Hand-over note, tooling rental visit

The customer hires out handling kits for machine tools and assembly cells. Their units come back knocked, dusty and with no history. They need a pneumatic two-jaw parallel gripper, size 80, short stroke, and want 800 a year.

**Work**
- Opens 4 mm per jaw. Grips with 900 N, both jaws together, at 6 bar with 25 mm fingers.
- Carries 2.7 kg parts. Fingers are up to 80 mm long and 0.5 kg each.
- If the air fails it must keep hold, with at least 200 N.
- Closes in 0.02 s and opens in 0.03 s. Ten million strokes.
- One jaw must stand 600 N along the finger, 90 N m in the plane of travel and 30 N m across it.
- Supply is 4 to 6.5 bar.

**Fit**
- At most 100 mm long with the jaws open, 48 mm thick and 0.8 kg. Finger face within 55 mm of the mounting plate.
- Plate: four M5 on 52 x 32 mm, the 52 along the travel, and two 4 mm dowels 52 mm apart on the centre line. Between the bolt pairs the plate is open, 45 mm wide and 25 mm deep; we may use that space.
- Some machines hold it by the broad side: two M5 52 mm apart and two 4 mm dowels 40 mm apart, all 19.5 mm below the plate face.
- Existing fingers: two M5 12 mm apart along the travel, with 7 H7 seats, the inner one 18.5 mm from centre when closed.
- Hoses on M5 fittings, or M4 air connections inside the plate opening.
- Two 8 mm inductive switches from their stock, signalling open and closed.

**Surroundings and upkeep**
- IP40, with a way to blow dust out of the guides.
- Their fitters want to renew seals and worn parts with hand tools, without a press.

They will pay up to 650 euros each.

**Design reasoning**

## What the hire fleet asks of the numbers

X is the jaws' travel and Z the height from the housing's jaw-side face.

A 2.7 kg part weighs 26.5 N. With 450 N from each jaw and a finger friction of 0.1, two faces hold 2 x 450 x 0.1 = 90 N, which leaves a margin for fast moves. Without air, 200 N in all hold the part only with a friction of 0.14 or more.

The hardest case for the guides is 90 N m on one jaw, or 1,125 N at the tip of an 80 mm finger.

## One piston, two jaws

| Option | Sized for this job | Result |
|---|---|---|
| A piston for each jaw, lying along X | 450 / 0.6 = 750 mm², so two 31 mm bores before friction, plus a pinion to keep the jaws together | Two piston seals and two springs; loses |
| One upright piston, two bell cranks | 8 and 22 mm arms for a ratio of 2.75 | Pivots and line contacts that wear in hard use; loses |
| One upright piston, wedge with hooks | Flat faces drive both jaws, both ways | Chosen |

A 35 mm bore with a 12 mm rod gives 849 mm² x 0.6 = 509 N in closing. The spring adds 211 N with the jaws closed, 720 N in all.

The wedge angle follows from friction. At 30 degrees and a friction of 0.15, 720 / tan 38.5° gives 905 N before the guides take their share: too little. At 15 degrees the piston needs 14.9 mm of stroke. At 20 degrees it needs 11 mm, play at the hooks aside, and gives 1,324 N before the guides.

The hooks are loaded hardest near open, where only 4.8 mm of their height is still in the jaws. At 6.5 bar the axial force is 552 + 314 = 866 N, and if only one finger touches, its hook carries all of it: 866 / sin 20° = 2,532 N. On two strips 1.5 x 5.1 mm that is 165 MPa, which calls for case-hardened, ground faces.

## Room for the spring

A spring above a disc piston, with the wedge's slopes reversed so that down closes, would need 26 of housing up to the cylinder floor, 5 of piston, 43.5 of spring and 2 of cap: 76.5 mm. The cap would also have to be closed against the preload.

Instead the piston is a deep cup and the spring stands inside it, round the rod. The cap ends at Z 69, which is 22 mm into the plate's 25 mm opening. The piston screw carries the preload, and the piston seal stays in the housing, below the joint at Z 42.

The spring has 3.1 mm wire, a 28 mm outside diameter and 6.5 active coils, with a rate of 9.38 N/mm. It gives 22.5 x 9.38 = 211 N closed and 33.5 x 9.38 = 314 N open, still 6.1 mm short of solid. It works at every stroke, between about 530 and 780 MPa, so it is shot-peened; its fatigue life has yet to be worked out. At 4 bar the piston opens with 385 N, which leaves 71 N for friction.

## Guides for long fingers

Roller guides dent when a unit is dropped, and they cost more. Plain steel jaws in a hard-anodised T-slot suit both the use and the price.

With a jaw open, 32.9 mm of it still bears on the ledges. Taking the pressure as linear, 90 N m makes a couple of 90,000 / 21.9 = 4.1 kN and a peak of about 52 MPa. The 6 mm ledge then bends at about 102 MPa, and more at the cover's screw holes, which run through it. Beside the mounting counterbores only 0.6 mm of wall stands behind the slot, so both places need a load test.

## Keeping the rod straight

If only one finger touches, its hook's 2,532 N pushes the wedge sideways with 2,532 x cos 20° = 2,379 N. A bush in the cylinder floor and a guide ring on the piston's crown share this load, 29 mm apart when open. The bush bears 2,379 x 49.1 / 28.7 = 4,070 N, or 56 MPa on the 12 x 6.1 mm of bore past its rounded mouth.

Closed, the wedge's shoulder stops on the slot's roof; open, the piston's rim stops on the cylinder floor.

## Air, signals and dust

Closing sweeps 849 x 11 = 9.3 cm³. In 0.02 s through a 2.5 mm passage that is about 95 m/s, so I go no smaller. M5 ports sit on both broad faces and M4 ports on the cap; those not in use are plugged. Two more plugged M5 ports, behind the name plates, lead purge air into the T-slot.

Each jaw carries an adjustable steel cam under its switch. One signals closed, the other open. The only cables are the switches' own, and the hoses stay on the fixed housing.

## Making 800 a year

A die casting would still need its slot, bores and threads machined, so the body is milled from solid.

| Pieces | Material | Process and what it asks |
|---|---|---|
| Housing, spring cap | aluminium 7075-T6 | milled, hard anodised; bores lapped after coating; the housing's T-slot then measured and its size laser-marked |
| Base jaws | 16MnCr5 | milled, recess broached right through; inner end case-hardened, ground |
| Wedge hook | 16MnCr5 | turned, milled, case-hardened, ground; relief for the wheel above the shoulder |
| Piston | 11SMnPb30 | turned, spring seat milled, nickel-plated |
| Cams, wedge cover | 11SMnPb30 | milled, blackened |
| Centring sleeves | 100Cr6 | turned, hardened, ground |
| Sensor clamps | aluminium 7075-T6 | turned, anodised |
| Closing spring | spring steel | coiled, ends ground, shot-peened |
| Cam springs | stainless steel 304 | coiled |
| Cap gasket | rubber NBR | laser-cut sheet |
| Name plates | PET | laser-cut foil |

The composite bush, PTFE guide ring, shim, pins, O-rings, screws and plugs are bought.

## Building and stripping

1. Fit the plugs, sensor clamps, rod seal, bush, pins and shim to the housing.
2. Slide in the finished jaws, then push the wedge in from the jaw side; its hooks draw them together.
3. Drop in the spring and lay the piston on it. The piston screw reaches 4 mm into the rod while the spring is free, 2.8 mm of that in thread, and pulls the piston down.
4. Add the gasket, cap, wedge cover and name plates.

In service the same screw lets the spring out fully.

## Check against the brief

| Target | Verdict |
|---|---|
| 4 mm per jaw | Missed: 11 x tan 20° = 4.00, less 2 x 0.04 of play at the hooks, leaves 3.92. The stroke must grow to 11.3 mm, and the wedge cover's pocket must deepen with it |
| 900 N grip | To be tested. Estimate 850 to 1,260 N with 25 mm fingers; high friction would miss it, and jaws and wedge would then need a low-friction coating |
| 200 N without air | To be tested. Estimate 230 to 465 N with 25 mm fingers. 80 mm ones, gripping 92 mm below the guides' middle, miss it at a friction of 0.15: 211 / tan 28.5° = 389 N, of which the guides, bearing 24.6 mm apart, leave 389 / (1 + 0.3 x 92 / 24.6) = 183 N. So the coating has to be settled first |
| 2.7 kg parts | To be tested with 80 mm fingers, whose tilt adds guide friction and costs grip. Missed on the spring with flat fingers: 25 mm ones at 230 N need a friction of 0.12 just to carry the weight, and 80 mm ones grip less and need more; at 0.1 the part falls. So fingers must hold it by shape, and existing flat ones need new tips, whose shape has to be worked out from the customer's parts |
| 80 mm, 0.5 kg fingers; ten million strokes | To be tested. The piston's crown takes both end blows, and a broken crown would let the part go. At 2 mm it would by estimate be close to its fatigue limit, so it is 3 mm thick: the same blow then bends it at (2/3)² = 44% of the stress. But it is also 1.5³ = 3.4 times as stiff, and if nothing else gives, the blow grows by √3.4 = 1.84, which leaves about 1.84 x (2/3)² = 82%. So the crown's life is still to be proved. Faster strokes or heavier fingers need throttles |
| 600 N, 90 and 30 N m | To be tested at the 0.6 mm walls and the cover's screw holes |
| 0.02 and 0.03 s | To be tested |
| 4 to 6.5 bar | To be tested: only 71 N spare when opening at 4 bar |
| 100 x 48 mm | Met: 88.8 x 42, or 92 long with both cams set fully out |
| Finger face within 55 mm | Met: 48. The wedge cover stands 5 mm beyond it, so fingers must clear it; whether the existing ones do has to be asked of the customer |
| 0.8 kg | Met: 0.68 |
| Plate, side, finger and air connections | Met: plate M5 on 52 x 32, dowels 52 apart; side M5 52 and dowels 40 apart, 47 - 27.5 = 19.5 below the plate face; finger M5 at 18.5 and 30.5 with 7 mm sleeves; M5 and M4 air ports. The cap is 44 wide in the 45 opening, and M4 connections must bridge the 3 mm above it |
| Open and closed signals | To be tested: the open cam's screw head passes 1.7 mm under the edge of its switch when closed |
| IP40 | To be tested with both switches fitted; their holes are open without them and then need plugs |
| Blowing out the guides | Met, by piercing a name plate and taking out the plug behind it |
| Hand-tool service | Missed for the rod bush, which is pressed in, for the seal behind it and for new jaws; met for the piston seal, the spring and the centring sleeves. Jaw seats of 7 H7 let the sleeves go in by hand; a drop of weak threadlocker keeps them there while no finger is on, and pliers twist them out. The bush needs a screw puller that grips its lower edge from the seal's groove, and a bolt with washers to draw in the new one; the grip on that 1 mm edge must be tried. The jaws slide out by hand, but new ones must be ground to match their housing. So spare jaws must come ready ground in size steps, which costs stock and has to be worked out. To choose them by, every housing must bear its T-slot's measured width and height, laser-marked beside a name plate; the model lacks this mark |
| 800 a year, 650 euros | Not costed, which must be done before release. Plain guides, free-cutting steel for piston, cams and cover and no casting or punching tools serve it |

The cams have only 0.5 mm of wall beside their screw heads, so the lock screws in the jaws' flanks must be tightened lightly. The cam screws only set the cams against their springs.

## Open points

The model that follows doesn't have these changes yet.

- Holding up release: finger shape and bush puller, piston stroke and cover pocket, low-friction coating, T-slot mark, plugs for the switch holes.
- Can follow with the first spares: jaws in size steps.

Also due before release: the tests in the table, the closing spring's fatigue life, the costing, and the customer's answer on whether the existing fingers clear the wedge cover.

design.py (build123d, millimetres) builds the pieces and their assembly, and ends with product, the parts list, where each made piece names the folder of its shop programs. Its other words: bodies: what moves as one, the first standing still; joins: how the copies of a body hold; joints: a tree, each at 0 in the pose drawn; flexible: thin and springy; stops: copies that meet at the end of a range; loops: pins that close a linkage; springs: their two ends; order: each copy with the way it comes from, and how far; show: about six seconds of the product at work; stands: false if it is held, hung or bolted down; mounted: what a wall, door or bench holds; along: threaded on before the wire is fixed; yearly: how many are made in a year; spec: the ratings, loads, sizes and flows of such a product; aside: pushed off its place meanwhile; drives: what moves each axis; tools: tool points with their payload. Part 1 of 2:

FILE: design.py
"""Pneumatic two-jaw parallel gripper, size 80, short stroke, with a closing spring."""
from collections import namedtuple
from math import cos, pi, radians, sin, tan

from build123d import *


# Heights (_Z) count from the housing's jaw-side face, with the jaws closed.

# ---- Holes
PITCH = {2: 0.4, 2.5: 0.45, 3: 0.5, 4: 0.7, 5: 0.8}
DRILL_POINT = 140
LEAD_IN = 0.3
EDGE_BREAK = 0.3
ROOT_RADIUS = 0.5  # in the loaded inside corners of jaws, wedge and piston
Tap = namedtuple("Tap", "d thread drilled")  # metric size, depth of the thread, depth of the core hole

# ---- Drive
JAW_STROKE = 4
PISTON_STROKE = 11
WEDGE_ANGLE = 20  # from the piston's axis
BORE_D = 35
ROD_D = 12
PRESSURE_BAR, MAX_PRESSURE_BAR = 6, 6.5
CLOSING_SECONDS = 0.02
SLOPE, COS, SIN = tan(radians(WEDGE_ANGLE)), cos(radians(WEDGE_ANGLE)), sin(radians(WEDGE_ANGLE))

# ---- Housing
LENGTH, WIDTH, HEIGHT = 80, 42, 47
BLOCK_LENGTH = 63.5
EAR_Z, EAR_WIDTH, EAR_CORNER = 24.4, 32, 1.5
BEVEL = (WIDTH - EAR_WIDTH) / 2
CHANNEL_WIDTH, JOINT_Z = 44.5, 42
STEM_WIDTH, CROSSBAR_WIDTH = 13, 23.5
LEDGE_Z, ROOF_Z = 6, 16.5
LEDGE_CHAMFER = 0.4  # clears the jaws' root radii
FLOOR_Z = 26
BORE_LEAD, BORE_LEAD_ANGLE = 0.8, 30
DOWEL_D, DOWEL_DEPTH = 4, 6  # H7, for ISO 8734 pins
DOWEL_CHIP_ROOM, DOWEL_LEAD_IN = 0.7, 0.2

# Rod guide: a flanged composite bush 12 x 14 x 7 in an H7 seat, with O-ring 12 x 1.5 under it
BUSH_D, BUSH_LENGTH, BUSH_FLANGE_D, BUSH_WALL = 14, 7, 20, 1
BUSH_LEAD, BUSH_LEAD_ANGLE, BUSH_JOINT = 0.6, 20, 0.2
ROD_HOLE_D = 12.3  # the rod does not touch the housing
ROD_GROOVE_D, ROD_GROOVE_WIDTH = 14.6, 2  # squeezes the ring by 12%
ROD_GROOVE_Z = FLOOR_Z + BUSH_WALL - BUSH_LENGTH - ROD_GROOVE_WIDTH / 2

# Two pins ISO 8734 2 x 8, both in front of the axis, locate cap and gasket and let them on one way only
PIN_X, PIN_Y, PIN_D, PIN_LENGTH, PIN_DEPTH = 16, -12.5, 2, 8, 4
CAP_PIN_HOLE_D = PIN_D + 0.02

# Base face: 4 x M5 on 52 x 32, or ISO 4762 M4 from the jaw side
MOUNT_X, MOUNT_Y = 26, 16
MOUNT_CBORE_D, MOUNT_TAP = 7.3, Tap(5, 10, 25)  # depths
FRONT_CBORE_Z, BACK_CBORE_Z = 33.5, 23.5  # for M4 x 20 and M4 x 30; the back pair ends short of the side dowels

# Side face: 2 x ISO 4762 M5, 52 apart
SIDE_Z, SIDE_HOLE_D, SIDE_CBORE_D = 27.5, 5.1, 9
SIDE_DOWEL_X, SIDE_LEAD_IN = 20, 0.2
SIDE_CBORE_DEPTH, SIDE_DOWEL_DEPTH = 12, 5

# Air: M5 ports on both broad faces, M4 direct ports on the cap
PORT_X, PORT_Z = 20, 37.5
FRONT_PORT_TAP, BACK_PORT_TAP = Tap(5, 6, 8), Tap(5, 6.5, 13)  # depths
PASSAGE_D = 2.5
RISER_X, DIRECT_PORT_Y = 18, 9.3
RISER_Y = 12  # the risers cross the cap's joint where the gasket is widest
PLUG_TAP = Tap(4, 5.5, 7)  # depths
INLET_X, INLET_Z = 17, 23
INLET_DEPTH = 18
INLET_NOTCH_X, INLET_NOTCH_Y, INLET_NOTCH_Z = 14.3, 4, 21.5  # opens the cross drilling into the spring's seat
LEFT_RISER_DEPTH, RIGHT_RISER_DEPTH = JOINT_Z - PORT_Z + 1, JOINT_Z - INLET_Z + 1
PURGE_Z, PURGE_TAP = 13, Tap(5, 11, 12.5)  # purge ports, opened by piercing the name plates
PLUG_SUNK = 0.2

# Seats for two M8 inductive switches, and for a sensor bracket
SENSOR_X, SENSOR_D = 34.5, 8.1
SENSOR_STOP_D, SENSOR_STOP_Z = 7, 17.1  # a switch pushed home rests on this lip, 0.9 above its cam
SENSOR_CHANNEL_WIDTH, SENSOR_CHANNEL_DEPTH, SENSOR_CHANNEL_X = 9, 0.9, 34.9
SENSOR_GROOVE_D, SENSOR_GROOVE_X = 16, 38.3
CLAMP_Z, CLAMP_MOUTH_D = 21.4, 5
CLAMP_MOUTH_Y, CLAMP_SEAT_Y, CLAMP_GUIDE_D, CLAMP_TAP_D = 14.5, 6, 2.6, 4
CLAMP_THREAD_Y = CLAMP_SEAT_Y + 1.5
BRACKET_Y, BRACKET_ZS, BRACKET_MOUTH_D = 5.7, (35.6, 43.1), 3
BRACKET_TAP = Tap(2.5, 5, 6.5)

# ---- Name plates
LABEL_LENGTH, LABEL_HEIGHT, LABEL_Z = 43.5, 11.3, 14.4
LABEL_THICKNESS, LABEL_GAP = 0.5, 0.1

# ---- Spring cap
CAP_LENGTH, CAP_HEIGHT, CAP_CORNER = 44, 27, 0.4
CAP_SCREW_X, CAP_SCREW_Y, CAP_SCREW_HOLE_D = 14.3, 17, 4.3
CAP_SCREW_TAP = Tap(4, 9.5, 11)
POCKET_WIDTH, POCKET_FLOOR = 8.3, 12
CAP_BORE_D, CAP_BORE_DEPTH = 33, 25  # H8, the track of the piston's guide ring
GASKET_SEAT_D, GASKET_SEAT_DEPTH = 48, 0.75
CAP_INLET_X, CAP_INLET_HEIGHT = -19.2, 8.3
SCALLOP_D, SCALLOP_X = 6, -16.5  # leads the opening air in, and past the guide ring

# ---- Cap gasket: calibrated sheet, within 0.1, squeezed by a quarter to its seat's depth
GASKET_D, GASKET_BORE_D, GASKET_THICKNESS = 46.6, 36, 1
GASKET_EAR_D, GASKET_HOLE_D, GASKET_PIN_HOLE_D = 7.6, 3.5, 2.1  # the risers' holes leave the squeezed rubber room to bulge
GASKET_SEAT_EAR_D, GASKET_SET_BACK = 10, 0.4  # room to spread, round the ears and at the cap's sides

# ---- Piston, a cup round the spring
# Rod and piston run in the rod bush and the guide ring, 29 to 40 apart; the lands stay 0.15 clear of the cylinder
PISTON_Z = FLOOR_Z + PISTON_STROKE
PISTON_HEIGHT, CROWN = 29.5, 3  # the crown takes the blows at both ends of the stroke
PISTON_D, CUP_D, CUP_BORE_D = BORE_D - 0.3, 32.4, 29.5
LAND, PISTON_GROOVE_D, PISTON_GROOVE_WIDTH = 1.2, 31.5, 2.6  # squeezes O-ring 31 x 2 by 12%
SKIRT_HEIGHT = 2 * LAND + PISTON_GROOVE_WIDTH
RING_WIDTH, RING_WALL, RING_JOINT = 4, 1, 1.5  # guide ring
RING_PLAY, RING_END_PLAY = 0.06, 0.2
RING_GROOVE_D = CAP_BORE_D - RING_PLAY - 2 * RING_WALL
RING_GROOVE_TOP = PISTON_HEIGHT - LAND
HUB_HEIGHT, PILOT_DEPTH = 5.5, 4  # a hub under the crown centres the piston on the rod
CROWN_SEAT_D, CROWN_SEAT_WIDTH = 29, 5  # a ring groove round the hub centres the spring, which stands on the flat between its root radii
PISTON_SCREW_HOLE_D, PISTON_SCREW_HEAD_D = 5.5, 11.2
PISTON_SCREW_SUNK = 1  # lets a 30 mm screw reach the rod while the spring is free

# ---- Closing spring, shot-peened, with closed and ground ends
# 9.4 N/mm: 211 N closed and 314 N open, where it is 6.1 short of solid; 4 bar gives 385 N
SPRING_WIRE, SPRING_D, SPRING_COILS, SPRING_FREE = 3.1, 28, 6.5, 66
SPRING_GRADE = "patented spring wire EN 10270-1 DH, 1820 MPa"
SPRING_SEAT_D, SPRING_SEAT_WIDTH, SPRING_SEAT_Z = 31, 5, 19.5  # a ring groove in the floor; its inner wall centres the spring, with room for coils to EN 15800 grade 2
WASHER_BORE_D, WASHER_D, WASHER_THICKNESS = 22, 30, 0.5  # DIN 988, between the spring and the aluminium
SPRING_Z = SPRING_SEAT_Z + WASHER_THICKNESS
SPRING_FITTED = PISTON_Z + PISTON_HEIGHT - CROWN - SPRING_Z

# ---- Wedge hook, from its shoulder
HEAD_HEIGHT, HEAD_WIDTH = 10, 12.4
CORE_X, NECK_X, HOOK_X = 6.7, 10.2, 13.7  # the three slopes, at the shoulder
NECK_WIDTH, HOOK_WIDTH, HOOK_LEAD_IN = 3.4, 8, 0.6
ROD_PLAY, ROD_LEAD, ROD_LEAD_ANGLE = 0.03, 1.5, 15  # the rod is ground f7
ROD_LENGTH = PISTON_Z + PISTON_HEIGHT - CROWN - HUB_HEIGHT + PILOT_DEPTH - ROOF_Z
ROD_RELIEF_D, ROD_RELIEF_WIDTH = 11.4, 1  # run-out for the grinding wheel
ROD_TAP = Tap(5, 28, 30.5)  # the piston screw takes hold while the spring is still free
ROD_SEAL_SEAT_D, ROD_SEAL_SEAT_DEPTH = 9, 1.2  # for O-ring 6 x 1.5

# ---- Base jaw
GUIDE_GAP = 0.04  # a side, before anodising; the jaws are ground to match their housing
HOOK_GAP = 0.04  # a side, on the ground slopes
FREE_GAP = 0.2  # a side, on faces that do not guide
JAW_TOP_Z, JAW_LEAD_IN = ROOF_Z - GUIDE_GAP, 0.5
JAW_LIP_Z = 3
JAW_NOSE_Z, FINGER_Z = 0.3, -1
SLOT_WIDTH, RECESS_WIDTH = NECK_WIDTH + 2 * ROOT_RADIUS, HOOK_WIDTH + 2 * FREE_GAP
RECESS_LEAD_IN = 0.4
PAD_FROM, PAD_TO = 13.5, 35.5
FINGER_HOLE_XS, FINGER_TAP = (18.5, 30.5), Tap(5, 9, 10.4)
SLEEVE_D, SLEEVE_BORE_D, SLEEVE_LENGTH = 6.995, 5.3, 4  # 7 h6: a push fit in the finger's 7 H7 seat
SLEEVE_SEAT_D, SLEEVE_SEAT_DEPTH = 7, SLEEVE_LENGTH / 2  # H7 in the jaw too, so that the sleeves go in by hand

# ---- Switching cams, each in a dovetail in its jaw
# The right cam comes under its switch as the jaws close; the left one, the open cam, as they open
DOVETAIL_WIDTH, DOVETAIL_ANGLE, DOVETAIL_Z = 12.7, 76, 10.8
DOVETAIL_END_X = 28.5
CAM_LENGTH, CAM_HEIGHT, CAM_PLAY = 7, 5.4, 0.1
RIGHT_CAM_X = 33.8  # its inner face, which trips the switch; it can be set from 31 to 35, over the whole stroke
OPEN_CAM_LENGTH, FLAG_LENGTH, FLAG_WIDTH = 13.5, 4.5, 6.6  # only the flag reaches up to the switch
TAIL_HEIGHT, FLAG_SEAT_DEPTH = 3.2, 4
LEFT_CAM_X = 26  # the flag's inner face; it can be set from 25 to 28.5
CAM_SCREW_Z, CAM_HOLE_D, CAM_CBORE_D, CAM_CBORE_DEPTH = 13.5, 2.4, 4.4, 2.4  # for ISO 4762 M2: hole to ISO 273, counterbore to DIN 974-1
CAM_SEAT_X, CAM_SEAT_D, CAM_TAP = 22, 4, Tap(2, 7, 7.8)  # the cam spring's seat and the setting thread
# The lock screw lies in the jaw's flank, where a key reaches it with the jaws open and the fingers on
CAM_LOCK_X, CAM_LOCK_Z, CAM_LOCK_TAP = 37.2, 12.6, Tap(3, 7.5, 8.5)
CAM_SPRING_WIRE, CAM_SPRING_D, CAM_SPRING_COILS, CAM_SPRING_FREE = 0.4, 3.6, 11, 15
RIGHT_SPRING_FITTED, LEFT_SPRING_FITTED = RIGHT_CAM_X - CAM_SEAT_X, LEFT_CAM_X + FLAG_SEAT_DEPTH - CAM_SEAT_X
DOVETAIL_SLOPE = tan(radians(90 - DOVETAIL_ANGLE))

# ---- Wedge cover: the wedge's tip dips into it as the jaws open
COVER_LENGTH, COVER_WIDTH, COVER_HEIGHT, COVER_CORNER = 26.5, 26, 6, 1.5
COVER_POCKET_LENGTH, COVER_POCKET_DEPTH, COVER_POCKET_CORNER = 24, 4.8, 2.2
COVER_SCREW_X, COVER_SCREW_Y = 8, 9.4  # unequal, so that the cover cannot go on crosswise
COVER_HOLE_D, COVER_HEAD_D = 2.9, 5.6
COVER_HEAD_SUNK = 0.1
COVER_TAP = Tap(2.5, 7, 8)

# ---- Sensor clamp
CLAMP_HEAD_D, CLAMP_HEAD_LENGTH, CLAMP_PIN_D, CLAMP_PIN_LENGTH = 3.2, 3, 2.4, 2.5

STANDING = (Align.CENTER, Align.CENTER, Align.MIN)
HANGING = (Align.CENTER, Align.CENTER, Align.MAX)


def pair(x, y):
    return [(-x, y), (x, y)]


def four(x, y):
    return [(-x, -y), (x, -y), (x, y), (-x, y)]


def core_d(d):
    """Tap drill for a coarse thread."""
    return round(d - PITCH[d], 2)


def pilot_d(d):
    """Drill before a reamer."""
    return round(d - 0.2, 1)


def point_length(d):
    return d / 2 / tan(radians(DRILL_POINT / 2))


def mouths(points, outward):
    """Hole mouths on a face that looks along outward."""
    return Locations(*[Plane(origin=p, z_dir=outward).location for p in points])


def flat_hole(d, depth):
    Cylinder(d / 2, depth, align=HANGING, mode=Mode.SUBTRACT)


def drilled_hole(d, depth):
    flat_hole(d, depth)
    with Locations((0, 0, -depth)):
        Cone(0, d / 2, point_length(d), align=HANGING, mode=Mode.SUBTRACT)


def countersink(d, down_to):
    Cone(down_to / 2, d / 2, (d - down_to) / 2, align=HANGING, mode=Mode.SUBTRACT)


def lead_in(d, size=LEAD_IN):
    countersink(d + 2 * size, d - 0.2)


def tapped_hole(tap, chamfered=True):
    drilled_hole(core_d(tap.d), tap.drilled)
    flat_hole(tap.d, tap.thread)
    if chamfered:
        lead_in(tap.d, 0.1)


def dowel_hole(d, depth):
    drilled_hole(pilot_d(d), depth + DOWEL_CHIP_ROOM)
    flat_hole(d, depth)
    lead_in(d, DOWEL_LEAD_IN)


def ring_groove(z, d, width):
    with BuildSketch(Plane.XY.offset(z)) as groove:
        Circle(d / 2)
        Circle(d / 2 - width, mode=Mode.SUBTRACT)
    return groove.sketch


def bore_lead_in(d):
    """Leads a seal or a guide ring into its bore."""
    Cone(d / 2, d / 2 + BORE_LEAD * tan(radians(BORE_LEAD_ANGLE)), BORE_LEAD, align=HANGING, mode=Mode.SUBTRACT)


def housing_outline():
    x, y, ear_x, ear_y = BLOCK_LENGTH / 2, WIDTH / 2, LENGTH / 2, EAR_WIDTH / 2
    return [(-x, -y), (x, -y), (ear_x, -ear_y), (ear_x, ear_y), (x, y), (-x, y), (-ear_x, ear_y), (-ear_x, -ear_y)]


def make_housing():
    front, back, up, down = (0, -1, 0), (0, 1, 0), (0, 0, 1), (0, 0, -1)
    with BuildPart() as housing:
        with BuildSketch() as plan:
            Polygon(*housing_outline(), align=None)
            corners = plan.vertices().group_by(Axis.X)
            fillet(corners[0] + corners[-1], EAR_CORNER)
        extrude(amount=EAR_Z)
        with BuildSketch(Plane.XY.offset(EAR_Z)):
            Rectangle(BLOCK_LENGTH, WIDTH)
            with Locations(*pair(SENSOR_GROOVE_X, 0)):
                Circle(SENSOR_GROOVE_D / 2, mode=Mode.SUBTRACT)
        extrude(amount=HEIGHT - EAR_Z)
        chamfer(housing.faces().sort_by(Axis.Z)[-1].edges(), EDGE_BREAK)

        # T-slot, the two long bevels and the cap's channel
        with BuildSketch(Plane.YZ):
            Rectangle(STEM_WIDTH, LEDGE_Z, align=(Align.CENTER, Align.MIN))
            with Locations((0, LEDGE_Z)):
                Rectangle(CROSSBAR_WIDTH, ROOF_Z - LEDGE_Z, align=(Align.CENTER, Align.MIN))
            with Locations(*pair(STEM_WIDTH / 2, LEDGE_Z)):
                RegularPolygon(LEDGE_CHAMFER, 4)
            with Locations(*pair(WIDTH / 2, 0)):
                RegularPolygon(BEVEL, 4)
        extrude(amount=LENGTH / 2, both=True, mode=Mode.SUBTRACT)
        with Locations((0, 0, JOINT_Z)):
            Box(CHANNEL_WIDTH, WIDTH, HEIGHT - JOINT_Z, align=STANDING, mode=Mode.SUBTRACT)

        # Cylinder, spring seat, and the seats of the rod's bush and seal
        with mouths([(0, 0, JOINT_Z)], up):
            flat_hole(BORE_D, JOINT_Z - FLOOR_Z)
            bore_lead_in(BORE_D)
        extrude(ring_groove(SPRING_SEAT_Z, SPRING_SEAT_D, SPRING_SEAT_WIDTH), amount=FLOOR_Z - SPRING_SEAT_Z, mode=Mode.SUBTRACT)
        with mouths([(0, 0, FLOOR_Z)], up):
            flat_hole(BUSH_D, FLOOR_Z - ROD_GROOVE_Z)
            lead_in(BUSH_D, BUSH_WALL)
        with Locations((0, 0, ROD_GROOVE_Z)):
            Cylinder(ROD_GROOVE_D / 2, ROD_GROOVE_WIDTH, mode=Mode.SUBTRACT)
        with mouths([(0, 0, ROOF_Z)], down):
            flat_hole(ROD_HOLE_D, ROD_GROOVE_Z - ROOF_Z)
            lead_in(ROD_HOLE_D)

        # Base mounting
        for y, depth in ((-MOUNT_Y, FRONT_CBORE_Z), (MOUNT_Y, BACK_CBORE_Z)):
            with mouths([(x, y, 0) for x in (-MOUNT_X, MOUNT_X)], down):
                flat_hole(MOUNT_CBORE_D, depth)
        with mouths([(x, y, HEIGHT) for x, y in four(MOUNT_X, MOUNT_Y)], up):
            tapped_hole(MOUNT_TAP)
        with mouths([(x, y, HEIGHT) for x, y in pair(MOUNT_X, 0)], up):
            dowel_hole(DOWEL_D, DOWEL_DEPTH)

        # Side mounting
        with mouths([(x, y, SIDE_Z) for x, y in pair(MOUNT_X, -WIDTH / 2)], front):
            flat_hole(SIDE_CBORE_D, SIDE_CBORE_DEPTH)
            lead_in(SIDE_CBORE_D, SIDE_LEAD_IN)
        with mouths([(x, y, SIDE_Z) for x, y in pair(MOUNT_X, WIDTH / 2)], back):
            flat_hole(SIDE_HOLE_D, WIDTH)
            lead_in(SIDE_HOLE_D, SIDE_LEAD_IN)
        with mouths([(x, y, SIDE_Z) for x, y in pair(SIDE_DOWEL_X, WIDTH / 2)], back):
            dowel_hole(DOWEL_D, SIDE_DOWEL_DEPTH)

        # Threads and pins for the cap, threads for the wedge cover
        with mouths([(x, y, JOINT_Z) for x, y in four(CAP_SCREW_X, CAP_SCREW_Y)], up):
            tapped_hole(CAP_SCREW_TAP)
        with mouths([(x, y, JOINT_Z) for x, y in pair(PIN_X, PIN_Y)], up):
            dowel_hole(PIN_D, PIN_DEPTH)
        with mouths([(x, y, 0) for x, y in four(COVER_SCREW_X, COVER_SCREW_Y)], down):
            tapped_hole(COVER_TAP)

        # Air: the left port opens, the right port closes
        with mouths([(x, y, PORT_Z) for x, y in pair(PORT_X, -WIDTH / 2)], front):
            tapped_hole(FRONT_PORT_TAP)
            flat_hole(PASSAGE_D, WIDTH - BACK_PORT_TAP.drilled)
        with mouths([(x, y, PORT_Z) for x, y in pair(PORT_X, WIDTH / 2)], back):
            tapped_hole(BACK_PORT_TAP)
        with mouths([(-RISER_X, RISER_Y, JOINT_Z)], up):
            drilled_hole(PASSAGE_D, LEFT_RISER_DEPTH)
        with mouths([(RISER_X, RISER_Y, JOINT_Z)], up):
            drilled_hole(PASSAGE_D, RIGHT_RISER_DEPTH)
        with mouths([(INLET_X, WIDTH / 2, INLET_Z)], back):
            tapped_hole(PLUG_TAP)
            drilled_hole(PASSAGE_D, INLET_DEPTH)
        with mouths([(INLET_NOTCH_X, INLET_NOTCH_Y, FLOOR_Z)], up):
            flat_hole(SPRING_SEAT_WIDTH, FLOOR_Z - INLET_NOTCH_Z)

        # Name plate recesses, each over a purge port
        for side in (-1, 1):
            with BuildSketch(Plane.XZ.offset(-side * WIDTH / 2)):
                with Locations((0, LABEL_Z)):
                    SlotOverall(LABEL_LENGTH, LABEL_HEIGHT)
            extrude(amount=side * LABEL_THICKNESS, mode=Mode.SUBTRACT)
            with mouths([(0, side * (WIDTH / 2 - LABEL_THICKNESS), PURGE_Z)], (0, side, 0)):
                tapped_hole(PURGE_TAP)

        # Switch seats and their clamps
        with BuildSketch(Plane.XY.offset(EAR_Z)):
            with PolarLocations(SENSOR_CHANNEL_X + SENSOR_CHANNEL_WIDTH / 2, 2):
                SlotCenterToCenter(SENSOR_CHANNEL_WIDTH, SENSOR_CHANNEL_WIDTH)
        extrude(amount=-SENSOR_CHANNEL_DEPTH, mode=Mode.SUBTRACT)
        with mouths([(x, y, EAR_Z) for x, y in pair(SENSOR_X, 0)], up):
            flat_hole(SENSOR_D, EAR_Z - SENSOR_STOP_Z)
            flat_hole(SENSOR_STOP_D, EAR_Z - ROOF_Z)
        with mouths([(x, y, CLAMP_Z) for x, y in pair(SENSOR_X, -WIDTH / 2)], front):
            flat_hole(CLAMP_MOUTH_D, WIDTH / 2 - CLAMP_MOUTH_Y)
            flat_hole(CLAMP_TAP_D, WIDTH / 2 - CLAMP_THREAD_Y)
            flat_hole(core_d(CLAMP_TAP_D), WIDTH / 2 - CLAMP_SEAT_Y)
            flat_hole(CLAMP_GUIDE_D, WIDTH / 2)
        for side in (-1, 1):
            with mouths([(side * BLOCK_LENGTH / 2, BRACKET_Y, z) for z in BRACKET_ZS], (side, 0, 0)):
                tapped_hole(BRACKET_TAP, chamfered=False)
                countersink(BRACKET_MOUTH_D, core_d(BRACKET_TAP.d))
    return housing.part


def cap_riser(x):
    """Start, direction and length of the slanted drilling from the cap's joint to the bottom of a direct port."""
    start = Vector(x, RISER_Y, GASKET_SEAT_DEPTH)
    way = Vector(x, DIRECT_PORT_Y, CAP_HEIGHT - PLUG_TAP.drilled) - start
    return start, way.normalized(), way.length + 0.5


def make_spring_cap():
    """Origin: the middle of the face that stands on the housing."""
    with BuildPart() as cap:
        with BuildSketch() as plan:
            Rectangle(CAP_LENGTH, WIDTH)
            chamfer(plan.vertices(), CAP_CORNER)
        extrude(amount=CAP_HEIGHT)

        # Screw pockets
        with BuildSketch(Plane.XY.offset(POCKET_FLOOR)):
            with Locations(*four(CAP_SCREW_X, CAP_SCREW_Y + POCKET_WIDTH / 2)):
                SlotCenterToCenter(POCKET_WIDTH, POCKET_WIDTH, rotation=90)
        extrude(amount=CAP_HEIGHT - POCKET_FLOOR, mode=Mode.SUBTRACT)
        chamfer(cap.faces().sort_by(Axis.Z)[-1].edges(), EDGE_BREAK)
        with mouths([(x, y, POCKET_FLOOR) for x, y in four(CAP_SCREW_X, CAP_SCREW_Y)], (0, 0, 1)):
            flat_hole(CAP_SCREW_HOLE_D, POCKET_FLOOR)

        # Direct ports with their risers, and the cross drilling for the opening air
        with mouths([(x, y, CAP_HEIGHT) for x, y in pair(RISER_X, DIRECT_PORT_Y)], (0, 0, 1)):
            tapped_hole(PLUG_TAP)
        for x in (-RISER_X, RISER_X):
            start, way, length = cap_riser(x)
            with mouths([start - way], -way):
                drilled_hole(PASSAGE_D, length + 1)
        with mouths([(CAP_INLET_X, WIDTH / 2, CAP_INLET_HEIGHT)], (0, 1, 0)):
            tapped_hole(PLUG_TAP)
            drilled_hole(PASSAGE_D, WIDTH / 2)

        # Gasket seat, pin holes and the room for the piston's cup
        with BuildSketch():
            Circle(GASKET_SEAT_D / 2)
            with Locations(*pair(RISER_X, RISER_Y)):
                Circle(GASKET_SEAT_EAR_D / 2)
        extrude(amount=GASKET_SEAT_DEPTH, mode=Mode.SUBTRACT)
        with mouths([(x, y, GASKET_SEAT_DEPTH) for x, y in pair(PIN_X, PIN_Y)], (0, 0, -1)):
            dowel_hole(CAP_PIN_HOLE_D, PIN_DEPTH)
        with mouths([(0, 0, GASKET_SEAT_DEPTH)], (0, 0, -1)):
            flat_hole(CAP_BORE_D, CAP_BORE_DEPTH - GASKET_SEAT_DEPTH)
            bore_lead_in(CAP_BORE_D)
        with mouths([(SCALLOP_X, 0, 0)], (0, 0, -1)):
            flat_hole(SCALLOP_D, CAP_BORE_DEPTH)
    return cap.part


def make_cap_gasket():
    with BuildPart() as gasket:
        with BuildSketch():
            Circle(GASKET_D / 2)
            with Locations(*pair(RISER_X, RISER_Y)):
                Circle(GASKET_EAR_D / 2)
                Circle(GASKET_HOLE_D / 2, mode=Mode.SUBTRACT)
            Rectangle(CAP_LENGTH - 2 * GASKET_SET_BACK, WIDTH - 2 * GASKET_SET_BACK, mode=Mode.INTERSECT)
            Circle(GASKET_BORE_D / 2, mode=Mode.SUBTRACT)
            with Locations(*four(CAP_SCREW_X, CAP_SCREW_Y)):
                Circle(CAP_SCREW_HOLE_D / 2, mode=Mode.SUBTRACT)
            with Locations(*pair(PIN_X, PIN_Y)):
                Circle(GASKET_PIN_HOLE_D / 2, mode=Mode.SUBTRACT)
        extrude(amount=GASKET_THICKNESS)
    return gasket.part


def make_piston():
    """Origin: the middle of the skirt's rim."""
    land, groove, cup, ring = PISTON_D / 2, PISTON_GROOVE_D / 2, CUP_D / 2, RING_GROOVE_D / 2
    groove_high, ring_low = LAND + PISTON_GROOVE_WIDTH, RING_GROOVE_TOP - RING_WIDTH - RING_END_PLAY
    hub = PISTON_HEIGHT - CROWN - HUB_HEIGHT
    cup_depth = hub - (CUP_BORE_D - CROWN_SEAT_D) / 2
    with BuildPart() as piston:
        with BuildSketch(Plane.XZ):
            Polygon((0, 0), (land - LEAD_IN, 0), (land, LEAD_IN), (land, LAND), (groove, LAND), (groove, groove_high), (land, groove_high),
                    (land, SKIRT_HEIGHT - LEAD_IN), (land - LEAD_IN, SKIRT_HEIGHT), (cup, SKIRT_HEIGHT),
                    (cup, ring_low), (ring, ring_low), (ring, RING_GROOVE_TOP), (cup, RING_GROOVE_TOP),
                    (cup, PISTON_HEIGHT - LEAD_IN), (cup - LEAD_IN, PISTON_HEIGHT), (0, PISTON_HEIGHT), align=None)
        revolve(axis=Axis.Z)
        with mouths([(0, 0, 0)], (0, 0, -1)):
            flat_hole(CUP_BORE_D, cup_depth)
            lead_in(CUP_BORE_D)
        with mouths([(0, 0, cup_depth)], (0, 0, -1)):
            countersink(CUP_BORE_D, CROWN_SEAT_D)  # leads the spring into its seat
        extrude(ring_groove(hub, CROWN_SEAT_D, CROWN_SEAT_WIDTH), amount=HUB_HEIGHT, mode=Mode.SUBTRACT)
        fillet(piston.edges().filter_by_position(Axis.Z, hub + HUB_HEIGHT, hub + HUB_HEIGHT), ROOT_RADIUS)
        with mouths([(0, 0, hub)], (0, 0, -1)):
            flat_hole(ROD_D, PILOT_DEPTH)
            lead_in(ROD_D)
        with mouths([(0, 0, PISTON_HEIGHT)], (0, 0, 1)):
            flat_hole(PISTON_SCREW_HOLE_D, PISTON_HEIGHT - hub)
            countersink(PISTON_SCREW_HEAD_D + 2 * PISTON_SCREW_SUNK, PISTON_SCREW_HOLE_D)
    return piston.part


def wedge_slice(x):
    """The head's side view out to the slopes that leave the shoulder at x."""
    tip = x - HEAD_HEIGHT * SLOPE
    return [(-tip, -HEAD_HEIGHT), (tip, -HEAD_HEIGHT), (x, 0), (-x, 0)]


def hook_lead_in(way):
    """The chamfer that leads a hook into its jaw."""
    back = HOOK_X - HOOK_LEAD_IN * SLOPE
    return [(way * back, -HOOK_LEAD_IN), (way * (back - HOOK_LEAD_IN), 0)]


def across_slope(way, z=0):
    """Square to a hook's slopes: the one that leaves the height z at x lies at x * COS."""
    return Plane((0, 0, z), x_dir=(way * COS, 0, -SIN), z_dir=(way * SIN, 0, COS))


def make_wedge_hook():
    """Origin: the middle of the shoulder between head and rod."""
    rod, relief = (ROD_D - ROD_PLAY) / 2, ROD_RELIEF_D / 2
    core, claw, back = CORE_X * COS, NECK_X * COS, HOOK_X * COS
    neck, hook, c = NECK_WIDTH / 2, HOOK_WIDTH / 2, EDGE_BREAK
    with BuildPart() as wedge:
        with BuildSketch(Plane.XZ):
            Polygon(*wedge_slice(HOOK_X)[:2], *hook_lead_in(1), *hook_lead_in(-1)[::-1], align=None)
        extrude(amount=HEAD_WIDTH / 2, both=True)

        # Flanks and grooves leave a T-shaped hook along each slope
        for way in (1, -1):
            with BuildSketch(across_slope(way)) as groove:
                Polygon((core, neck), (claw, neck), (claw, hook - c), (claw + c, hook), (back - c, hook), (back + c, hook - 2 * c),
                        (back + c, HEAD_WIDTH), (core, HEAD_WIDTH), align=None)
                fillet(groove.vertices().group_by(Axis.Y)[0], ROOT_RADIUS)
                mirror(about=Plane.XZ)
            extrude(amount=HEAD_HEIGHT + 2, both=True, mode=Mode.SUBTRACT)

        with BuildSketch(Plane.XZ):
            Polygon((0, 0), (relief, 0), (relief, ROD_RELIEF_WIDTH), (rod, ROD_RELIEF_WIDTH), (rod, ROD_LENGTH - ROD_LEAD),
                    (rod - ROD_LEAD * tan(radians(ROD_LEAD_ANGLE)), ROD_LENGTH), (0, ROD_LENGTH), align=None)
        revolve(axis=Axis.Z)
        with mouths([(0, 0, ROD_LENGTH)], (0, 0, 1)):
            tapped_hole(ROD_TAP, chamfered=False)
            flat_hole(ROD_SEAL_SEAT_D, ROD_SEAL_SEAT_DEPTH)
    return wedge.part


# The jaw's slopes, where they reach the roof of the T-slot
JAW_END_X = CORE_X + FREE_GAP
JAW_CLAW_X = NECK_X - HOOK_GAP
JAW_BACK_X = HOOK_X + HOOK_GAP


def slope_x(x, z):
    """Where a slope that leaves the roof at x passes the height z."""
    return x - (ROOF_Z - z) * SLOPE


JAW_LEAD_X = slope_x(JAW_END_X, JAW_TOP_Z - JAW_LEAD_IN)
RECESS_X, RECESS_LENGTH = (JAW_CLAW_X + JAW_BACK_X) / 2, JAW_BACK_X - JAW_CLAW_X


def make_base_jaw():
    """The right jaw, closed, in the housing's coordinates."""
    end = LENGTH / 2
    with BuildPart() as jaw:
        with BuildSketch(Plane.XZ) as side:
            Polygon((slope_x(JAW_END_X, JAW_NOSE_Z), JAW_NOSE_Z), (PAD_FROM, JAW_NOSE_Z), (PAD_FROM, FINGER_Z), (PAD_TO, FINGER_Z),
                    (PAD_TO, JAW_LIP_Z), (end, JAW_LIP_Z), (end, JAW_TOP_Z), (JAW_LEAD_X + JAW_LEAD_IN, JAW_TOP_Z),
                    (JAW_LEAD_X, JAW_TOP_Z - JAW_LEAD_IN), align=None)
            pad = side.vertices().filter_by_position(Axis.X, PAD_FROM, PAD_TO)
            fillet(pad.filter_by_position(Axis.Y, JAW_NOSE_Z, JAW_LIP_Z), ROOT_RADIUS)
        extrude(amount=CROSSBAR_WIDTH / 2 - GUIDE_GAP, both=True)

        # Lead-ins on the flanks, then the stem
        with BuildSketch(Plane((JAW_END_X, 0, ROOF_Z), x_dir=(0, 1, 0), z_dir=(SLOPE, 0, 1))):
            with Locations(*pair(CROSSBAR_WIDTH / 2 - GUIDE_GAP, 0)):
                RegularPolygon(JAW_LEAD_IN, 4)
        extrude(amount=ROOF_Z, both=True, mode=Mode.SUBTRACT)
        with BuildSketch(Plane.YZ):
            with Locations(*pair(STEM_WIDTH - FREE_GAP, LEDGE_Z + GUIDE_GAP)):
                RectangleRounded(STEM_WIDTH, 2 * LEDGE_Z, ROOT_RADIUS, align=(Align.CENTER, Align.MAX))
        extrude(amount=end, mode=Mode.SUBTRACT)

        # Oblique T-recess for the wedge hook, with a lead-in round its mouth
        with BuildSketch(across_slope(1, ROOF_Z)):
            Rectangle(RECESS_X * COS, SLOT_WIDTH, align=(Align.MIN, Align.CENTER))
            with Locations((RECESS_X * COS, 0)):
                RectangleRounded(RECESS_LENGTH * COS, RECESS_WIDTH, ROOT_RADIUS)
        extrude(amount=2 * ROOF_Z, both=True, mode=Mode.SUBTRACT)
        with BuildSketch(Plane.XY.offset(JAW_NOSE_Z)):
            with Locations((slope_x(RECESS_X, JAW_NOSE_Z), 0)):
                RectangleRounded(RECESS_LENGTH + 2 * RECESS_LEAD_IN, RECESS_WIDTH + 2 * RECESS_LEAD_IN, ROOT_RADIUS + RECESS_LEAD_IN)
        extrude(amount=2 * RECESS_LEAD_IN, taper=45, mode=Mode.SUBTRACT)

        # Finger face: M5 threads under the centring sleeves
        with mouths([(x, 0, FINGER_Z) for x in FINGER_HOLE_XS], (0, 0, -1)):
            tapped_hole(FINGER_TAP, chamfered=False)
            flat_hole(SLEEVE_SEAT_D, SLEEVE_SEAT_DEPTH)
            lead_in(SLEEVE_SEAT_D)

        # Dovetail, spring seat, setting thread and locking thread for the cam
        depth, wide = JAW_TOP_Z - DOVETAIL_Z, DOVETAIL_WIDTH / 2
        narrow = wide - depth * DOVETAIL_SLOPE
        with BuildSketch(Plane.YZ.offset(DOVETAIL_END_X)):
            Polygon((-wide, DOVETAIL_Z), (wide, DOVETAIL_Z), (narrow, JAW_TOP_Z), (-narrow, JAW_TOP_Z), align=None)
        extrude(amount=end - DOVETAIL_END_X, mode=Mode.SUBTRACT)
        with Locations((DOVETAIL_END_X, 0, DOVETAIL_Z)):
            Cone(wide, narrow, depth, align=STANDING, mode=Mode.SUBTRACT)
        with mouths([(end, 0, CAM_SCREW_Z)], (1, 0, 0)):
            flat_hole(CAM_SEAT_D, end - CAM_SEAT_X)
        with mouths([(CAM_SEAT_X, 0, CAM_SCREW_Z)], (1, 0, 0)):
            tapped_hole(CAM_TAP, chamfered=False)
        with mouths([(CAM_LOCK_X, GUIDE_GAP - CROSSBAR_WIDTH / 2, CAM_LOCK_Z)], (0, -1, 0)):
            tapped_hole(CAM_LOCK_TAP)
    return jaw.part


CAM_LOW = DOVETAIL_Z - CAM_SCREW_Z


def cam_section(height=CAM_HEIGHT):
    """Across the jaw, about the setting screw."""
    wide = (DOVETAIL_WIDTH - CAM_PLAY) / 2
    narrow = wide - height * DOVETAIL_SLOPE
    return [(-wide, CAM_LOW), (wide, CAM_LOW), (narrow, CAM_LOW + height), (-narrow, CAM_LOW + height)]


def make_switching_cam():
    """Origin: the setting screw's axis, on the face that the spring presses."""
    with BuildPart() as cam:
        with BuildSketch(Plane.YZ):
            Polygon(*cam_section(), align=None)
        extrude(amount=CAM_LENGTH)
        chamfer(cam.faces().sort_by(Axis.X)[-1].edges(), EDGE_BREAK)
        with mouths([(CAM_LENGTH, 0, 0)], (1, 0, 0)):
            flat_hole(CAM_HOLE_D, CAM_LENGTH)
            flat_hole(CAM_CBORE_D, CAM_CBORE_DEPTH)
    return cam.part


def make_open_cam():
    """Origin: the setting screw's axis, on the flag's inner face. The tail passes 3 mm under the switch, out of its range."""
    with BuildPart() as cam:
        with BuildSketch(Plane.YZ):
            with Locations((0, CAM_LOW)):
                Rectangle(FLAG_WIDTH, CAM_HEIGHT, align=(Align.CENTER, Align.MIN))
        extrude(amount=FLAG_LENGTH)
        with BuildSketch(Plane.YZ.offset(FLAG_LENGTH)):
            Polygon(*cam_section(TAIL_HEIGHT), align=None)
        extrude(amount=OPEN_CAM_LENGTH - FLAG_LENGTH)
        with mouths([(OPEN_CAM_LENGTH, 0, 0)], (1, 0, 0)):
            flat_hole(CAM_HOLE_D, OPEN_CAM_LENGTH)
            flat_hole(CAM_CBORE_D, CAM_CBORE_DEPTH)
        with mouths([(0, 0, 0)], (-1, 0, 0)):
            flat_hole(CAM_SEAT_D, FLAG_SEAT_DEPTH)
    return cam.part


def make_wedge_cover():
    """Origin: the middle of the outer face."""
    with BuildPart() as cover:
        with BuildSketch():
            RectangleRounded(COVER_LENGTH, COVER_WIDTH, COVER_CORNER)
        extrude(amount=COVER_HEIGHT)
        chamfer(cover.faces().sort_by(Axis.Z)[0].edges(), EDGE_BREAK)
        with BuildSketch(Plane.XY.offset(COVER_HEIGHT)):
            RectangleRounded(COVER_POCKET_LENGTH, STEM_WIDTH, COVER_POCKET_CORNER)
        extrude(amount=-COVER_POCKET_DEPTH, mode=Mode.SUBTRACT)
        with mouths([(x, y, 0) for x, y in four(COVER_SCREW_X, COVER_SCREW_Y)], (0, 0, -1)):
            flat_hole(COVER_HOLE_D, COVER_HEIGHT)
            countersink(COVER_HEAD_D + 2 * COVER_HEAD_SUNK, COVER_HOLE_D)
    return cover.part


def make_centring_sleeve():
    with BuildPart() as sleeve:
        Cylinder(SLEEVE_D / 2, SLEEVE_LENGTH, align=STANDING)
        chamfer(sleeve.edges().filter_by(GeomType.CIRCLE), LEAD_IN)
        Hole(SLEEVE_BORE_D / 2)
    return sleeve.part


def make_sensor_clamp():
    """Origin: under the head; the pin points to -Z."""
    with BuildPart() as clamp:
        Cylinder(CLAMP_HEAD_D / 2, CLAMP_HEAD_LENGTH, align=STANDING)
        Cylinder(CLAMP_PIN_D / 2, CLAMP_PIN_LENGTH, align=HANGING)
        chamfer(clamp.faces().sort_by(Axis.Z)[0].edges(), LEAD_IN)
    return clamp.part


def make_name_plate():
    with BuildPart() as plate:
        with BuildSketch():
            SlotOverall(LABEL_LENGTH - 2 * LABEL_GAP, LABEL_HEIGHT - 2 * LABEL_GAP)
        extrude(amount=LABEL_THICKNESS)
    return plate.part


def coil_spring(outer, wire, length):
    with BuildPart() as spring:
        with BuildSketch():
            Circle(outer / 2)
            Circle(outer / 2 - wire, mode=Mode.SUBTRACT)
        extrude(amount=length)
    return spring.part


def make_closing_spring():
    return coil_spring(SPRING_D, SPRING_WIRE, SPRING_FITTED)


def make_right_cam_spring():
    return coil_spring(CAM_SPRING_D, CAM_SPRING_WIRE, RIGHT_SPRING_FITTED)


def make_left_cam_spring():
    """The same spring as the right one, pressed shorter by its cam's setting."""
    return coil_spring(CAM_SPRING_D, CAM_SPRING_WIRE, LEFT_SPRING_FITTED)


# ---- Standard parts
def hex_socket(key, top, depth):
    with BuildSketch(Plane.XY.offset(top)) as socket:
        RegularPolygon(key / 2, 6, major_radius=False)
    extrude(socket.sketch, amount=-depth, mode=Mode.SUBTRACT)


def make_socket_screw(d, length, head_d, key):
    """ISO 4762"""
    with BuildPart() as screw:
        Cylinder(head_d / 2, d, align=STANDING)
        Cylinder(d / 2, length, align=HANGING)
        ends = screw.faces().sort_by(Axis.Z)
        chamfer(ends[0].edges() + ends[-1].edges(), d / 10)
        hex_socket(key, d, 0.55 * d)
    return screw.part


def make_countersunk_screw(d, length, head_d, key):
    """ISO 10642"""
    with BuildPart() as screw:
        Cone(d / 2, head_d / 2, (head_d - d) / 2, align=HANGING)
        Cylinder(d / 2, length, align=HANGING)
        chamfer(screw.faces().sort_by(Axis.Z)[0].edges(), d / 10)
        hex_socket(key, 0, 0.44 * d)
    return screw.part


def make_set_screw(d, length):
    """ISO 4026"""
    with BuildPart() as screw:
        Cylinder(d / 2, length, align=HANGING)
        chamfer(screw.faces().sort_by(Axis.Z)[0].edges(), 0.12 * d)
        hex_socket(d / 2, 0, 0.39 * length)
    return screw.part


def make_o_ring(bore, cord):
    with BuildPart() as ring:
        Torus((bore + cord) / 2, cord / 2)
    return ring.part


def make_rod_bush():
    """Origin: under the flange. The strip's joint lies at -Y, away from the jaws' forces."""
    lead = BUSH_LEAD * tan(radians(BUSH_LEAD_ANGLE))
    with BuildPart() as bush:
        Cylinder(BUSH_D / 2, BUSH_LENGTH - BUSH_WALL, align=HANGING)
        chamfer(bush.faces().sort_by(Axis.Z)[0].edges(), BUSH_LEAD, lead, reference=bush.faces().filter_by(GeomType.CYLINDER)[0])
        Cylinder(BUSH_FLANGE_D / 2, BUSH_WALL, align=STANDING)
        Hole(ROD_D / 2)
        fillet(bush.faces().sort_by(Axis.Z)[-1].inner_wires()[0].edges(), 0.9 * BUSH_WALL)
        with Locations((0, -BUSH_FLANGE_D / 2, 0)):
            Box(BUSH_JOINT, BUSH_FLANGE_D, 2 * BUSH_LENGTH, mode=Mode.SUBTRACT)
    return bush.part


def make_guide_ring():
    """Its joint lies at -Y, away from the jaws' forces."""
    with BuildPart() as ring:
        with BuildSketch():
            Circle(RING_GROOVE_D / 2 + RING_WALL)
            Circle(RING_GROOVE_D / 2, mode=Mode.SUBTRACT)
            Rectangle(RING_JOINT, CAP_BORE_D, align=(Align.CENTER, Align.MAX), mode=Mode.SUBTRACT)
        extrude(amount=RING_WIDTH)
    return ring.part


def make_spring_washer():
    """DIN 988"""
    with BuildPart() as washer:
        Cylinder(WASHER_D / 2, WASHER_THICKNESS, align=STANDING)
        Hole(WASHER_BORE_D / 2)
    return washer.part


def make_cap_pin():
    """ISO 8734"""
    with BuildPart() as pin:
        Cylinder(PIN_D / 2, PIN_LENGTH, align=STANDING)
        chamfer(pin.edges().filter_by(GeomType.CIRCLE), DOWEL_LEAD_IN)
    return pin.part


def at(x, y, z, outward=(0, 0, 1)):
    """A place in the housing's coordinates, with the piece's Z along outward."""
    turn = {(0, 0, 1): (0, 0, 0), (0, 0, -1): (180, 0, 0), (0, -1, 0): (90, 0, 0), (0, 1, 0): (-90, 0, 0), (1, 0, 0): (0, 90, 0)}
    return Location((x, y, z + COVER_HEIGHT), turn[outward])


def point(x, y, z):
    return [x, y, z + COVER_HEIGHT]

if __name__ == "__main__":
    FRONT, BACK, DOWN, OUT = (0, -1, 0), (0, 1, 0), (0, 0, -1), (1, 0, 0)
    CLAMP_SCREW_LENGTH, CAM_LOCK_LENGTH, CAM_LOCK_TIP_D = 5, 5, 2.3
    sides = [Rot(0, 0, 0), Rot(0, 0, 180)]
    faces = [(-WIDTH / 2, FRONT), (WIDTH / 2, BACK)]
    cam_ends = list(zip(sides, (RIGHT_CAM_X + CAM_LENGTH, LEFT_CAM_X + OPEN_CAM_LENGTH)))
    # The lock screw's tip bears on the cam's near flank and holds it against the far one
    lock_tip_y = CAM_PLAY - DOVETAIL_WIDTH / 2 + (CAM_LOCK_Z - CAM_LOCK_TIP_D / 2 - DOVETAIL_Z) * DOVETAIL_SLOPE
    jaw, sleeve, cap_pin = make_base_jaw(), make_centring_sleeve(), make_cap_pin()
    clamp, name_plate = make_sensor_clamp(), make_name_plate()
    cap_screw, cam_screw = make_socket_screw(4, 20, 7, 3), make_socket_screw(2, 20, 3.8, 1.5)
    cover_screw = make_countersunk_screw(2.5, 10, COVER_HEAD_D, 1.5)
    port_plug, drilling_plug = make_set_screw(5, 5), make_set_screw(4, 4)
    clamp_screw, cam_lock = make_set_screw(CLAMP_TAP_D, CLAMP_SCREW_LENGTH), make_set_screw(3, CAM_LOCK_LENGTH)
    rod_top = ROOF_Z + ROD_LENGTH
    assembly = Compound(children=[
        at(0, 0, 0) * make_housing(),  # Housing-1
        at(0, 0, JOINT_Z) * make_spring_cap(),  # Spring cap-1
        at(0, 0, JOINT_Z) * make_cap_gasket(),  # Cap gasket-1
        *[at(x, y, JOINT_Z - PIN_DEPTH) * cap_pin for x, y in pair(PIN_X, PIN_Y)],  # Cap pin
        *[at(x, y, JOINT_Z + POCKET_FLOOR) * cap_screw for x, y in four(CAP_SCREW_X, CAP_SCREW_Y)],  # Cap screw
        at(0, 0, -COVER_HEIGHT) * make_wedge_cover(),  # Wedge cover-1
        *[at(x, y, COVER_HEAD_SUNK - COVER_HEIGHT, DOWN) * cover_screw for x, y in four(COVER_SCREW_X, COVER_SCREW_Y)],  # Cover screw
        *[at(0, y - way[1] * LABEL_THICKNESS, LABEL_Z, way) * name_plate for y, way in faces],  # Name plate
        *[at(x, y, PORT_Z, BACK) * port_plug for x, y in pair(PORT_X, WIDTH / 2 - PLUG_SUNK)],  # Port plug
        *[at(0, y - way[1] * (LABEL_THICKNESS + PLUG_SUNK), PURGE_Z, way) * port_plug for y, way in faces],  # Purge plug
        at(INLET_X, WIDTH / 2 - PLUG_SUNK, INLET_Z, BACK) * drilling_plug,  # Drilling plug-1
        at(CAP_INLET_X, WIDTH / 2 - PLUG_SUNK, JOINT_Z + CAP_INLET_HEIGHT, BACK) * drilling_plug,  # Drilling plug-2
        *[at(x, y, JOINT_Z + CAP_HEIGHT - PLUG_SUNK) * drilling_plug for x, y in pair(RISER_X, DIRECT_PORT_Y)],  # Direct port plug
        *[at(x, y, CLAMP_Z, FRONT) * clamp for x, y in pair(SENSOR_X, -CLAMP_SEAT_Y)],  # Sensor clamp
        *[at(x, y, CLAMP_Z, FRONT) * clamp_screw for x, y in pair(SENSOR_X, -CLAMP_SEAT_Y - CLAMP_HEAD_LENGTH - CLAMP_SCREW_LENGTH)],  # Clamp screw
        at(0, 0, ROD_GROOVE_Z) * make_o_ring(12, 1.5),  # Rod seal-1
        at(0, 0, FLOOR_Z) * make_rod_bush(),  # Rod bush-1
        at(0, 0, SPRING_SEAT_Z) * make_spring_washer(),  # Spring washer-1
        at(0, 0, SPRING_Z) * make_closing_spring(),  # Closing spring-1
        at(0, 0, ROOF_Z) * make_wedge_hook(),  # Wedge hook-1
        at(0, 0, PISTON_Z) * make_piston(),  # Piston-1
        at(0, 0, PISTON_Z + SKIRT_HEIGHT / 2) * make_o_ring(31, 2),  # Piston seal-1
        at(0, 0, PISTON_Z + RING_GROOVE_TOP - RING_WIDTH - RING_END_PLAY / 2) * make_guide_ring(),  # Guide ring-1
        at(0, 0, rod_top - ROD_SEAL_SEAT_DEPTH / 2) * make_o_ring(6, 1.5),  # Rod end seal-1
        at(0, 0, PISTON_Z + PISTON_HEIGHT - PISTON_SCREW_SUNK) * make_countersunk_screw(5, 30, PISTON_SCREW_HEAD_D, 3),  # Piston screw-1
        *[side * at(0, 0, 0) * jaw for side in sides],  # Base jaw
        *[side * at(x, 0, FINGER_Z - SLEEVE_SEAT_DEPTH) * sleeve for side in sides for x in FINGER_HOLE_XS],  # Centring sleeve
        sides[0] * at(RIGHT_CAM_X, CAM_PLAY / 2, CAM_SCREW_Z) * make_switching_cam(),  # Switching cam-1
        sides[1] * at(LEFT_CAM_X, CAM_PLAY / 2, CAM_SCREW_Z) * make_open_cam(),  # Open cam-1
        sides[0] * at(CAM_SEAT_X, 0, CAM_SCREW_Z, OUT) * make_right_cam_spring(),  # Right cam spring-1
        sides[1] * at(CAM_SEAT_X, 0, CAM_SCREW_Z, OUT) * make_left_cam_spring(),  # Left cam spring-1
        *[side * at(x - CAM_CBORE_DEPTH, 0, CAM_SCREW_Z, OUT) * cam_screw for side, x in cam_ends],  # Cam screw
        *[side * at(CAM_LOCK_X, lock_tip_y - CAM_LOCK_LENGTH, CAM_LOCK_Z, FRONT) * cam_lock for side in sides],  # Cam lock screw
    ])


CAMS = {1: "Switching cam-1", 2: "Open cam-1"}
CAM_SPRINGS = {1: "Right cam spring-1", 2: "Left cam spring-1"}


def jaw_copies(n):
    return [f"{name}-{n}" for name in ("Base jaw", "Cam screw", "Cam lock screw")] + [
        CAMS[n], CAM_SPRINGS[n], f"Centring sleeve-{2 * n - 1}", f"Centring sleeve-{2 * n}"]


def jaw_steps(n, way):
    outward = [way, 0, 0]
    return [
        {"group": f"jaw {n}", "steps": [
            {"put": [f"Base jaw-{n}"]},
            {"put": [f"Centring sleeve-{2 * n - 1}", f"Centring sleeve-{2 * n}"], "from": [0, 0, -1], "travel": 8},
            {"put": [CAM_SPRINGS[n]], "from": outward, "travel": 20},
            {"put": [CAMS[n]], "from": outward, "travel": 18},
            {"put": [f"Cam screw-{n}"], "from": outward, "travel": 26},
            {"put": [f"Cam lock screw-{n}"], "from": [0, -way, 0], "travel": 8}]},
        {"put": [f"@jaw {n}"], "from": outward, "travel": 45}]


def copies(name, count):
    return [f"{name}-{n + 1}" for n in range(count)]


BORE_AREA = pi / 4 * BORE_D ** 2
CLOSING_FORCE = round((BORE_AREA - pi / 4 * ROD_D ** 2) * PRESSURE_BAR / 10)
OPENING_PEAK = round(BORE_AREA * MAX_PRESSURE_BAR / 10)
GRIP_FORCE, WORKPIECE_KG, FINGER_LENGTH = 900, 2.7, 80
JAW_PULL, JAW_MOMENT_X, JAW_MOMENT_Y = 600, 30, 90  # and on one jaw: N along Z, N m about X and Y
FINGER_X = sum(FINGER_HOLE_XS) / 2
HOOK_MIDDLE = ((NECK_X + HOOK_X) / 2 - HEAD_HEIGHT / 2 * SLOPE, ROOF_Z - HEAD_HEIGHT / 2)

product = {
    "name": "Pneumatic two-jaw parallel gripper, size 80, short stroke, spring closing",
    "yearly": 800,
    "pieces": {
        "Housing": {"folder": "housing", "material": "aluminium 7075-T6", "finish": "#6b6653 anodised aluminium"},
        "Spring cap": {"folder": "spring_cap", "material": "aluminium 7075-T6", "finish": "#7f7750 anodised aluminium"},
        "Cap gasket": {"folder": "cap_gasket", "material": "rubber NBR", "finish": "#5a3620 rubber"},
        "Piston": {"folder": "piston", "material": "free-cutting steel 11SMnPb30", "finish": "nickel"},
        "Wedge hook": {"folder": "wedge_hook", "material": "case-hardening steel 16MnCr5", "finish": "steel"},
        # The case covers the inner end with the hook's recess. Threads and sleeve seats are stopped off and stay tough;
        # so do the guides beside them, at the core's 38 HRC
        "Base jaw": {"folder": "base_jaw", "material": "case-hardening steel 16MnCr5", "finish": "blackened steel"},
        "Switching cam": {"folder": "switching_cam", "material": "free-cutting steel 11SMnPb30", "finish": "blackened steel"},
        "Open cam": {"folder": "open_cam", "material": "free-cutting steel 11SMnPb30", "finish": "blackened steel"},
        "Wedge cover": {"folder": "wedge_cover", "material": "free-cutting steel 11SMnPb30", "finish": "blackened steel"},
        "Centring sleeve": {"folder": "centring_sleeve", "material": "bearing steel 100Cr6", "finish": "steel"},
        "Sensor clamp": {"folder": "sensor_clamp", "material": "aluminium 7075-T6", "finish": "#1a1a1a anodised aluminium"},
        "Name plate": {"folder": "name_plate", "material": "PET", "finish": "#1c2a8c plastic"},
        # It keeps the grip when the air fails and works at every stroke, so it is shot-peened against fatigue
        "Closing spring": {"folder": "closing_spring", "material": "spring steel", "finish": "steel"},
        # The two cam springs are one part, listed at each of its fitted lengths
        "Right cam spring": {"folder": "right_cam_spring", "material": "stainless steel 304", "finish": "stainless steel"},
        "Left cam spring": {"folder": "left_cam_spring", "material": "stainless steel 304", "finish": "stainless steel"},
        "Cap screw": {"bought": "ISO4762 M4x20", "finish": "stainless steel"},
        "Cover screw": {"bought": "ISO10642 M2.5x10", "finish": "blackened steel"},
        "Piston screw": {"bought": "ISO10642 M5x30", "finish": "blackened steel"},
        "Cam screw": {"bought": "ISO4762 M2x20", "finish": "stainless steel"},
        "Cam lock screw": {"bought": "ISO4026 M3x5", "finish": "blackened steel"},
        "Clamp screw": {"bought": "ISO4026 M4x5", "finish": "blackened steel"},
        "Port plug": {"bought": "ISO4026 M5x5", "finish": "stainless steel"},
        "Purge plug": {"bought": "ISO4026 M5x5", "finish": "stainless steel"},
        "Drilling plug": {"bought": "ISO4026 M4x4", "finish": "stainless steel"},
        "Direct port plug": {"bought": "ISO4026 M4x4", "finish": "stainless steel"},
        "Cap pin": {"bought": "hardened dowel pin 2 m6 x 8, steel, ISO 8734", "material": "hardened steel, 60 HRC", "finish": "ground steel", "grams": 0.2},
        "Rod bush": {"bought": "flanged composite bush 12 x 14 x 7, flange 20", "material": "mild steel strip with sintered bronze and PTFE lining",
                     "finish": "tin-plated steel", "grams": 3.35},
        "Guide ring": {"bought": "slit piston guide ring 33 x 31 x 4, carbon-filled PTFE", "material": "PTFE", "finish": "black plastic",
                       "grams": 0.8, "flexible": True},
        "Spring washer": {"bought": "shim ring 22 x 30 x 0.5, steel, DIN 988", "material": "steel strip, cold rolled", "finish": "steel", "grams": 1.3},
        "Piston seal": {"bought": "ORING 31x2", "material": "rubber NBR"},
        "Rod seal": {"bought": "ORING 12x1.5", "material": "rubber NBR"},
        "Rod end seal": {"bought": "ORING 6x1.5", "material": "rubber NBR"},
    },
    "bodies": {
        "frame": ["Housing-1"],
        "piston": ["Wedge hook-1", "Piston-1", "Piston seal-1", "Guide ring-1", "Rod end seal-1", "Piston screw-1"],
        "right jaw": jaw_copies(1),
        "left jaw": jaw_copies(2),
    },
    "joins": [
        *[[plate, "Housing-1", "glue"] for plate in copies("Name plate", 2)],
        *[[part, "Housing-1", "press"] for part in ("Rod bush-1", *copies("Cap pin", 2))],
        # A drop of weak threadlocker keeps the sleeves in while no finger is on
        *[[sleeve, f"Base jaw-{n // 2 + 1}", "glue"] for n, sleeve in enumerate(copies("Centring sleeve", 4))],
    ],
    "joints": [
        {"name": "piston", "type": "slide", "on": "frame", "moves": "piston", "at": point(0, 0, ROD_GROOVE_Z), "axis": [0, 0, -1], "range": [0, PISTON_STROKE]},
        {"name": "right jaw", "type": "slide", "on": "frame", "moves": "right jaw", "at": point(LENGTH / 4, 0, DOVETAIL_Z), "axis": [1, 0, 0], "range": [0, JAW_STROKE]},
        {"name": "left jaw", "type": "slide", "on": "frame", "moves": "left jaw", "at": point(-LENGTH / 4, 0, DOVETAIL_Z), "axis": [-1, 0, 0], "range": [0, JAW_STROKE]},
    ],
    "stops": [
        {"joint": "piston", "at": 0, "between": ["Wedge hook-1", "Housing-1"]},
        {"joint": "piston", "at": PISTON_STROKE, "between": ["Piston-1", "Housing-1"]},
    ],
    # Each hook slides face on face in the oblique T-recess of its jaw
    "loops": [{"type": "slot", "between": [name, "piston"], "at": point(way * HOOK_MIDDLE[0], 0, HOOK_MIDDLE[1]), "axis": [0, 1, 0],
               "along": [way * SIN, 0, COS]} for name, way in (("right jaw", 1), ("left jaw", -1))],
    "springs": [{"copy": "Closing spring-1", "from": ["frame", point(0, 0, SPRING_Z)], "to": ["piston", point(0, 0, SPRING_Z + SPRING_FITTED)]}],
    # Supply: air at 6 bar (4 to 6.5) from an outside 5/2 valve; the gripper has no cables or boards.
    # Opening: left M5 port, left riser, the cap's cross drilling, the room above the piston.
    # Closing: right M5 port, right riser, the housing's cross drilling, the room under the piston. Without air the spring closes.
    "drives": [{"joint": "piston", "by": ["Housing-1", "Piston-1"], "rated": CLOSING_FORCE, "peak": OPENING_PEAK, "speed": PISTON_STROKE / CLOSING_SECONDS}],
    "tools": [{"on": "Base jaw-1", "at": point(FINGER_X, 0, FINGER_Z), "payload_kg": WORKPIECE_KG}],
    "stands": False,  # at work it is bolted to a robot's flange or a machine's slide; on the bench it rests on the wedge cover
    "mounted": ["Housing-1"],
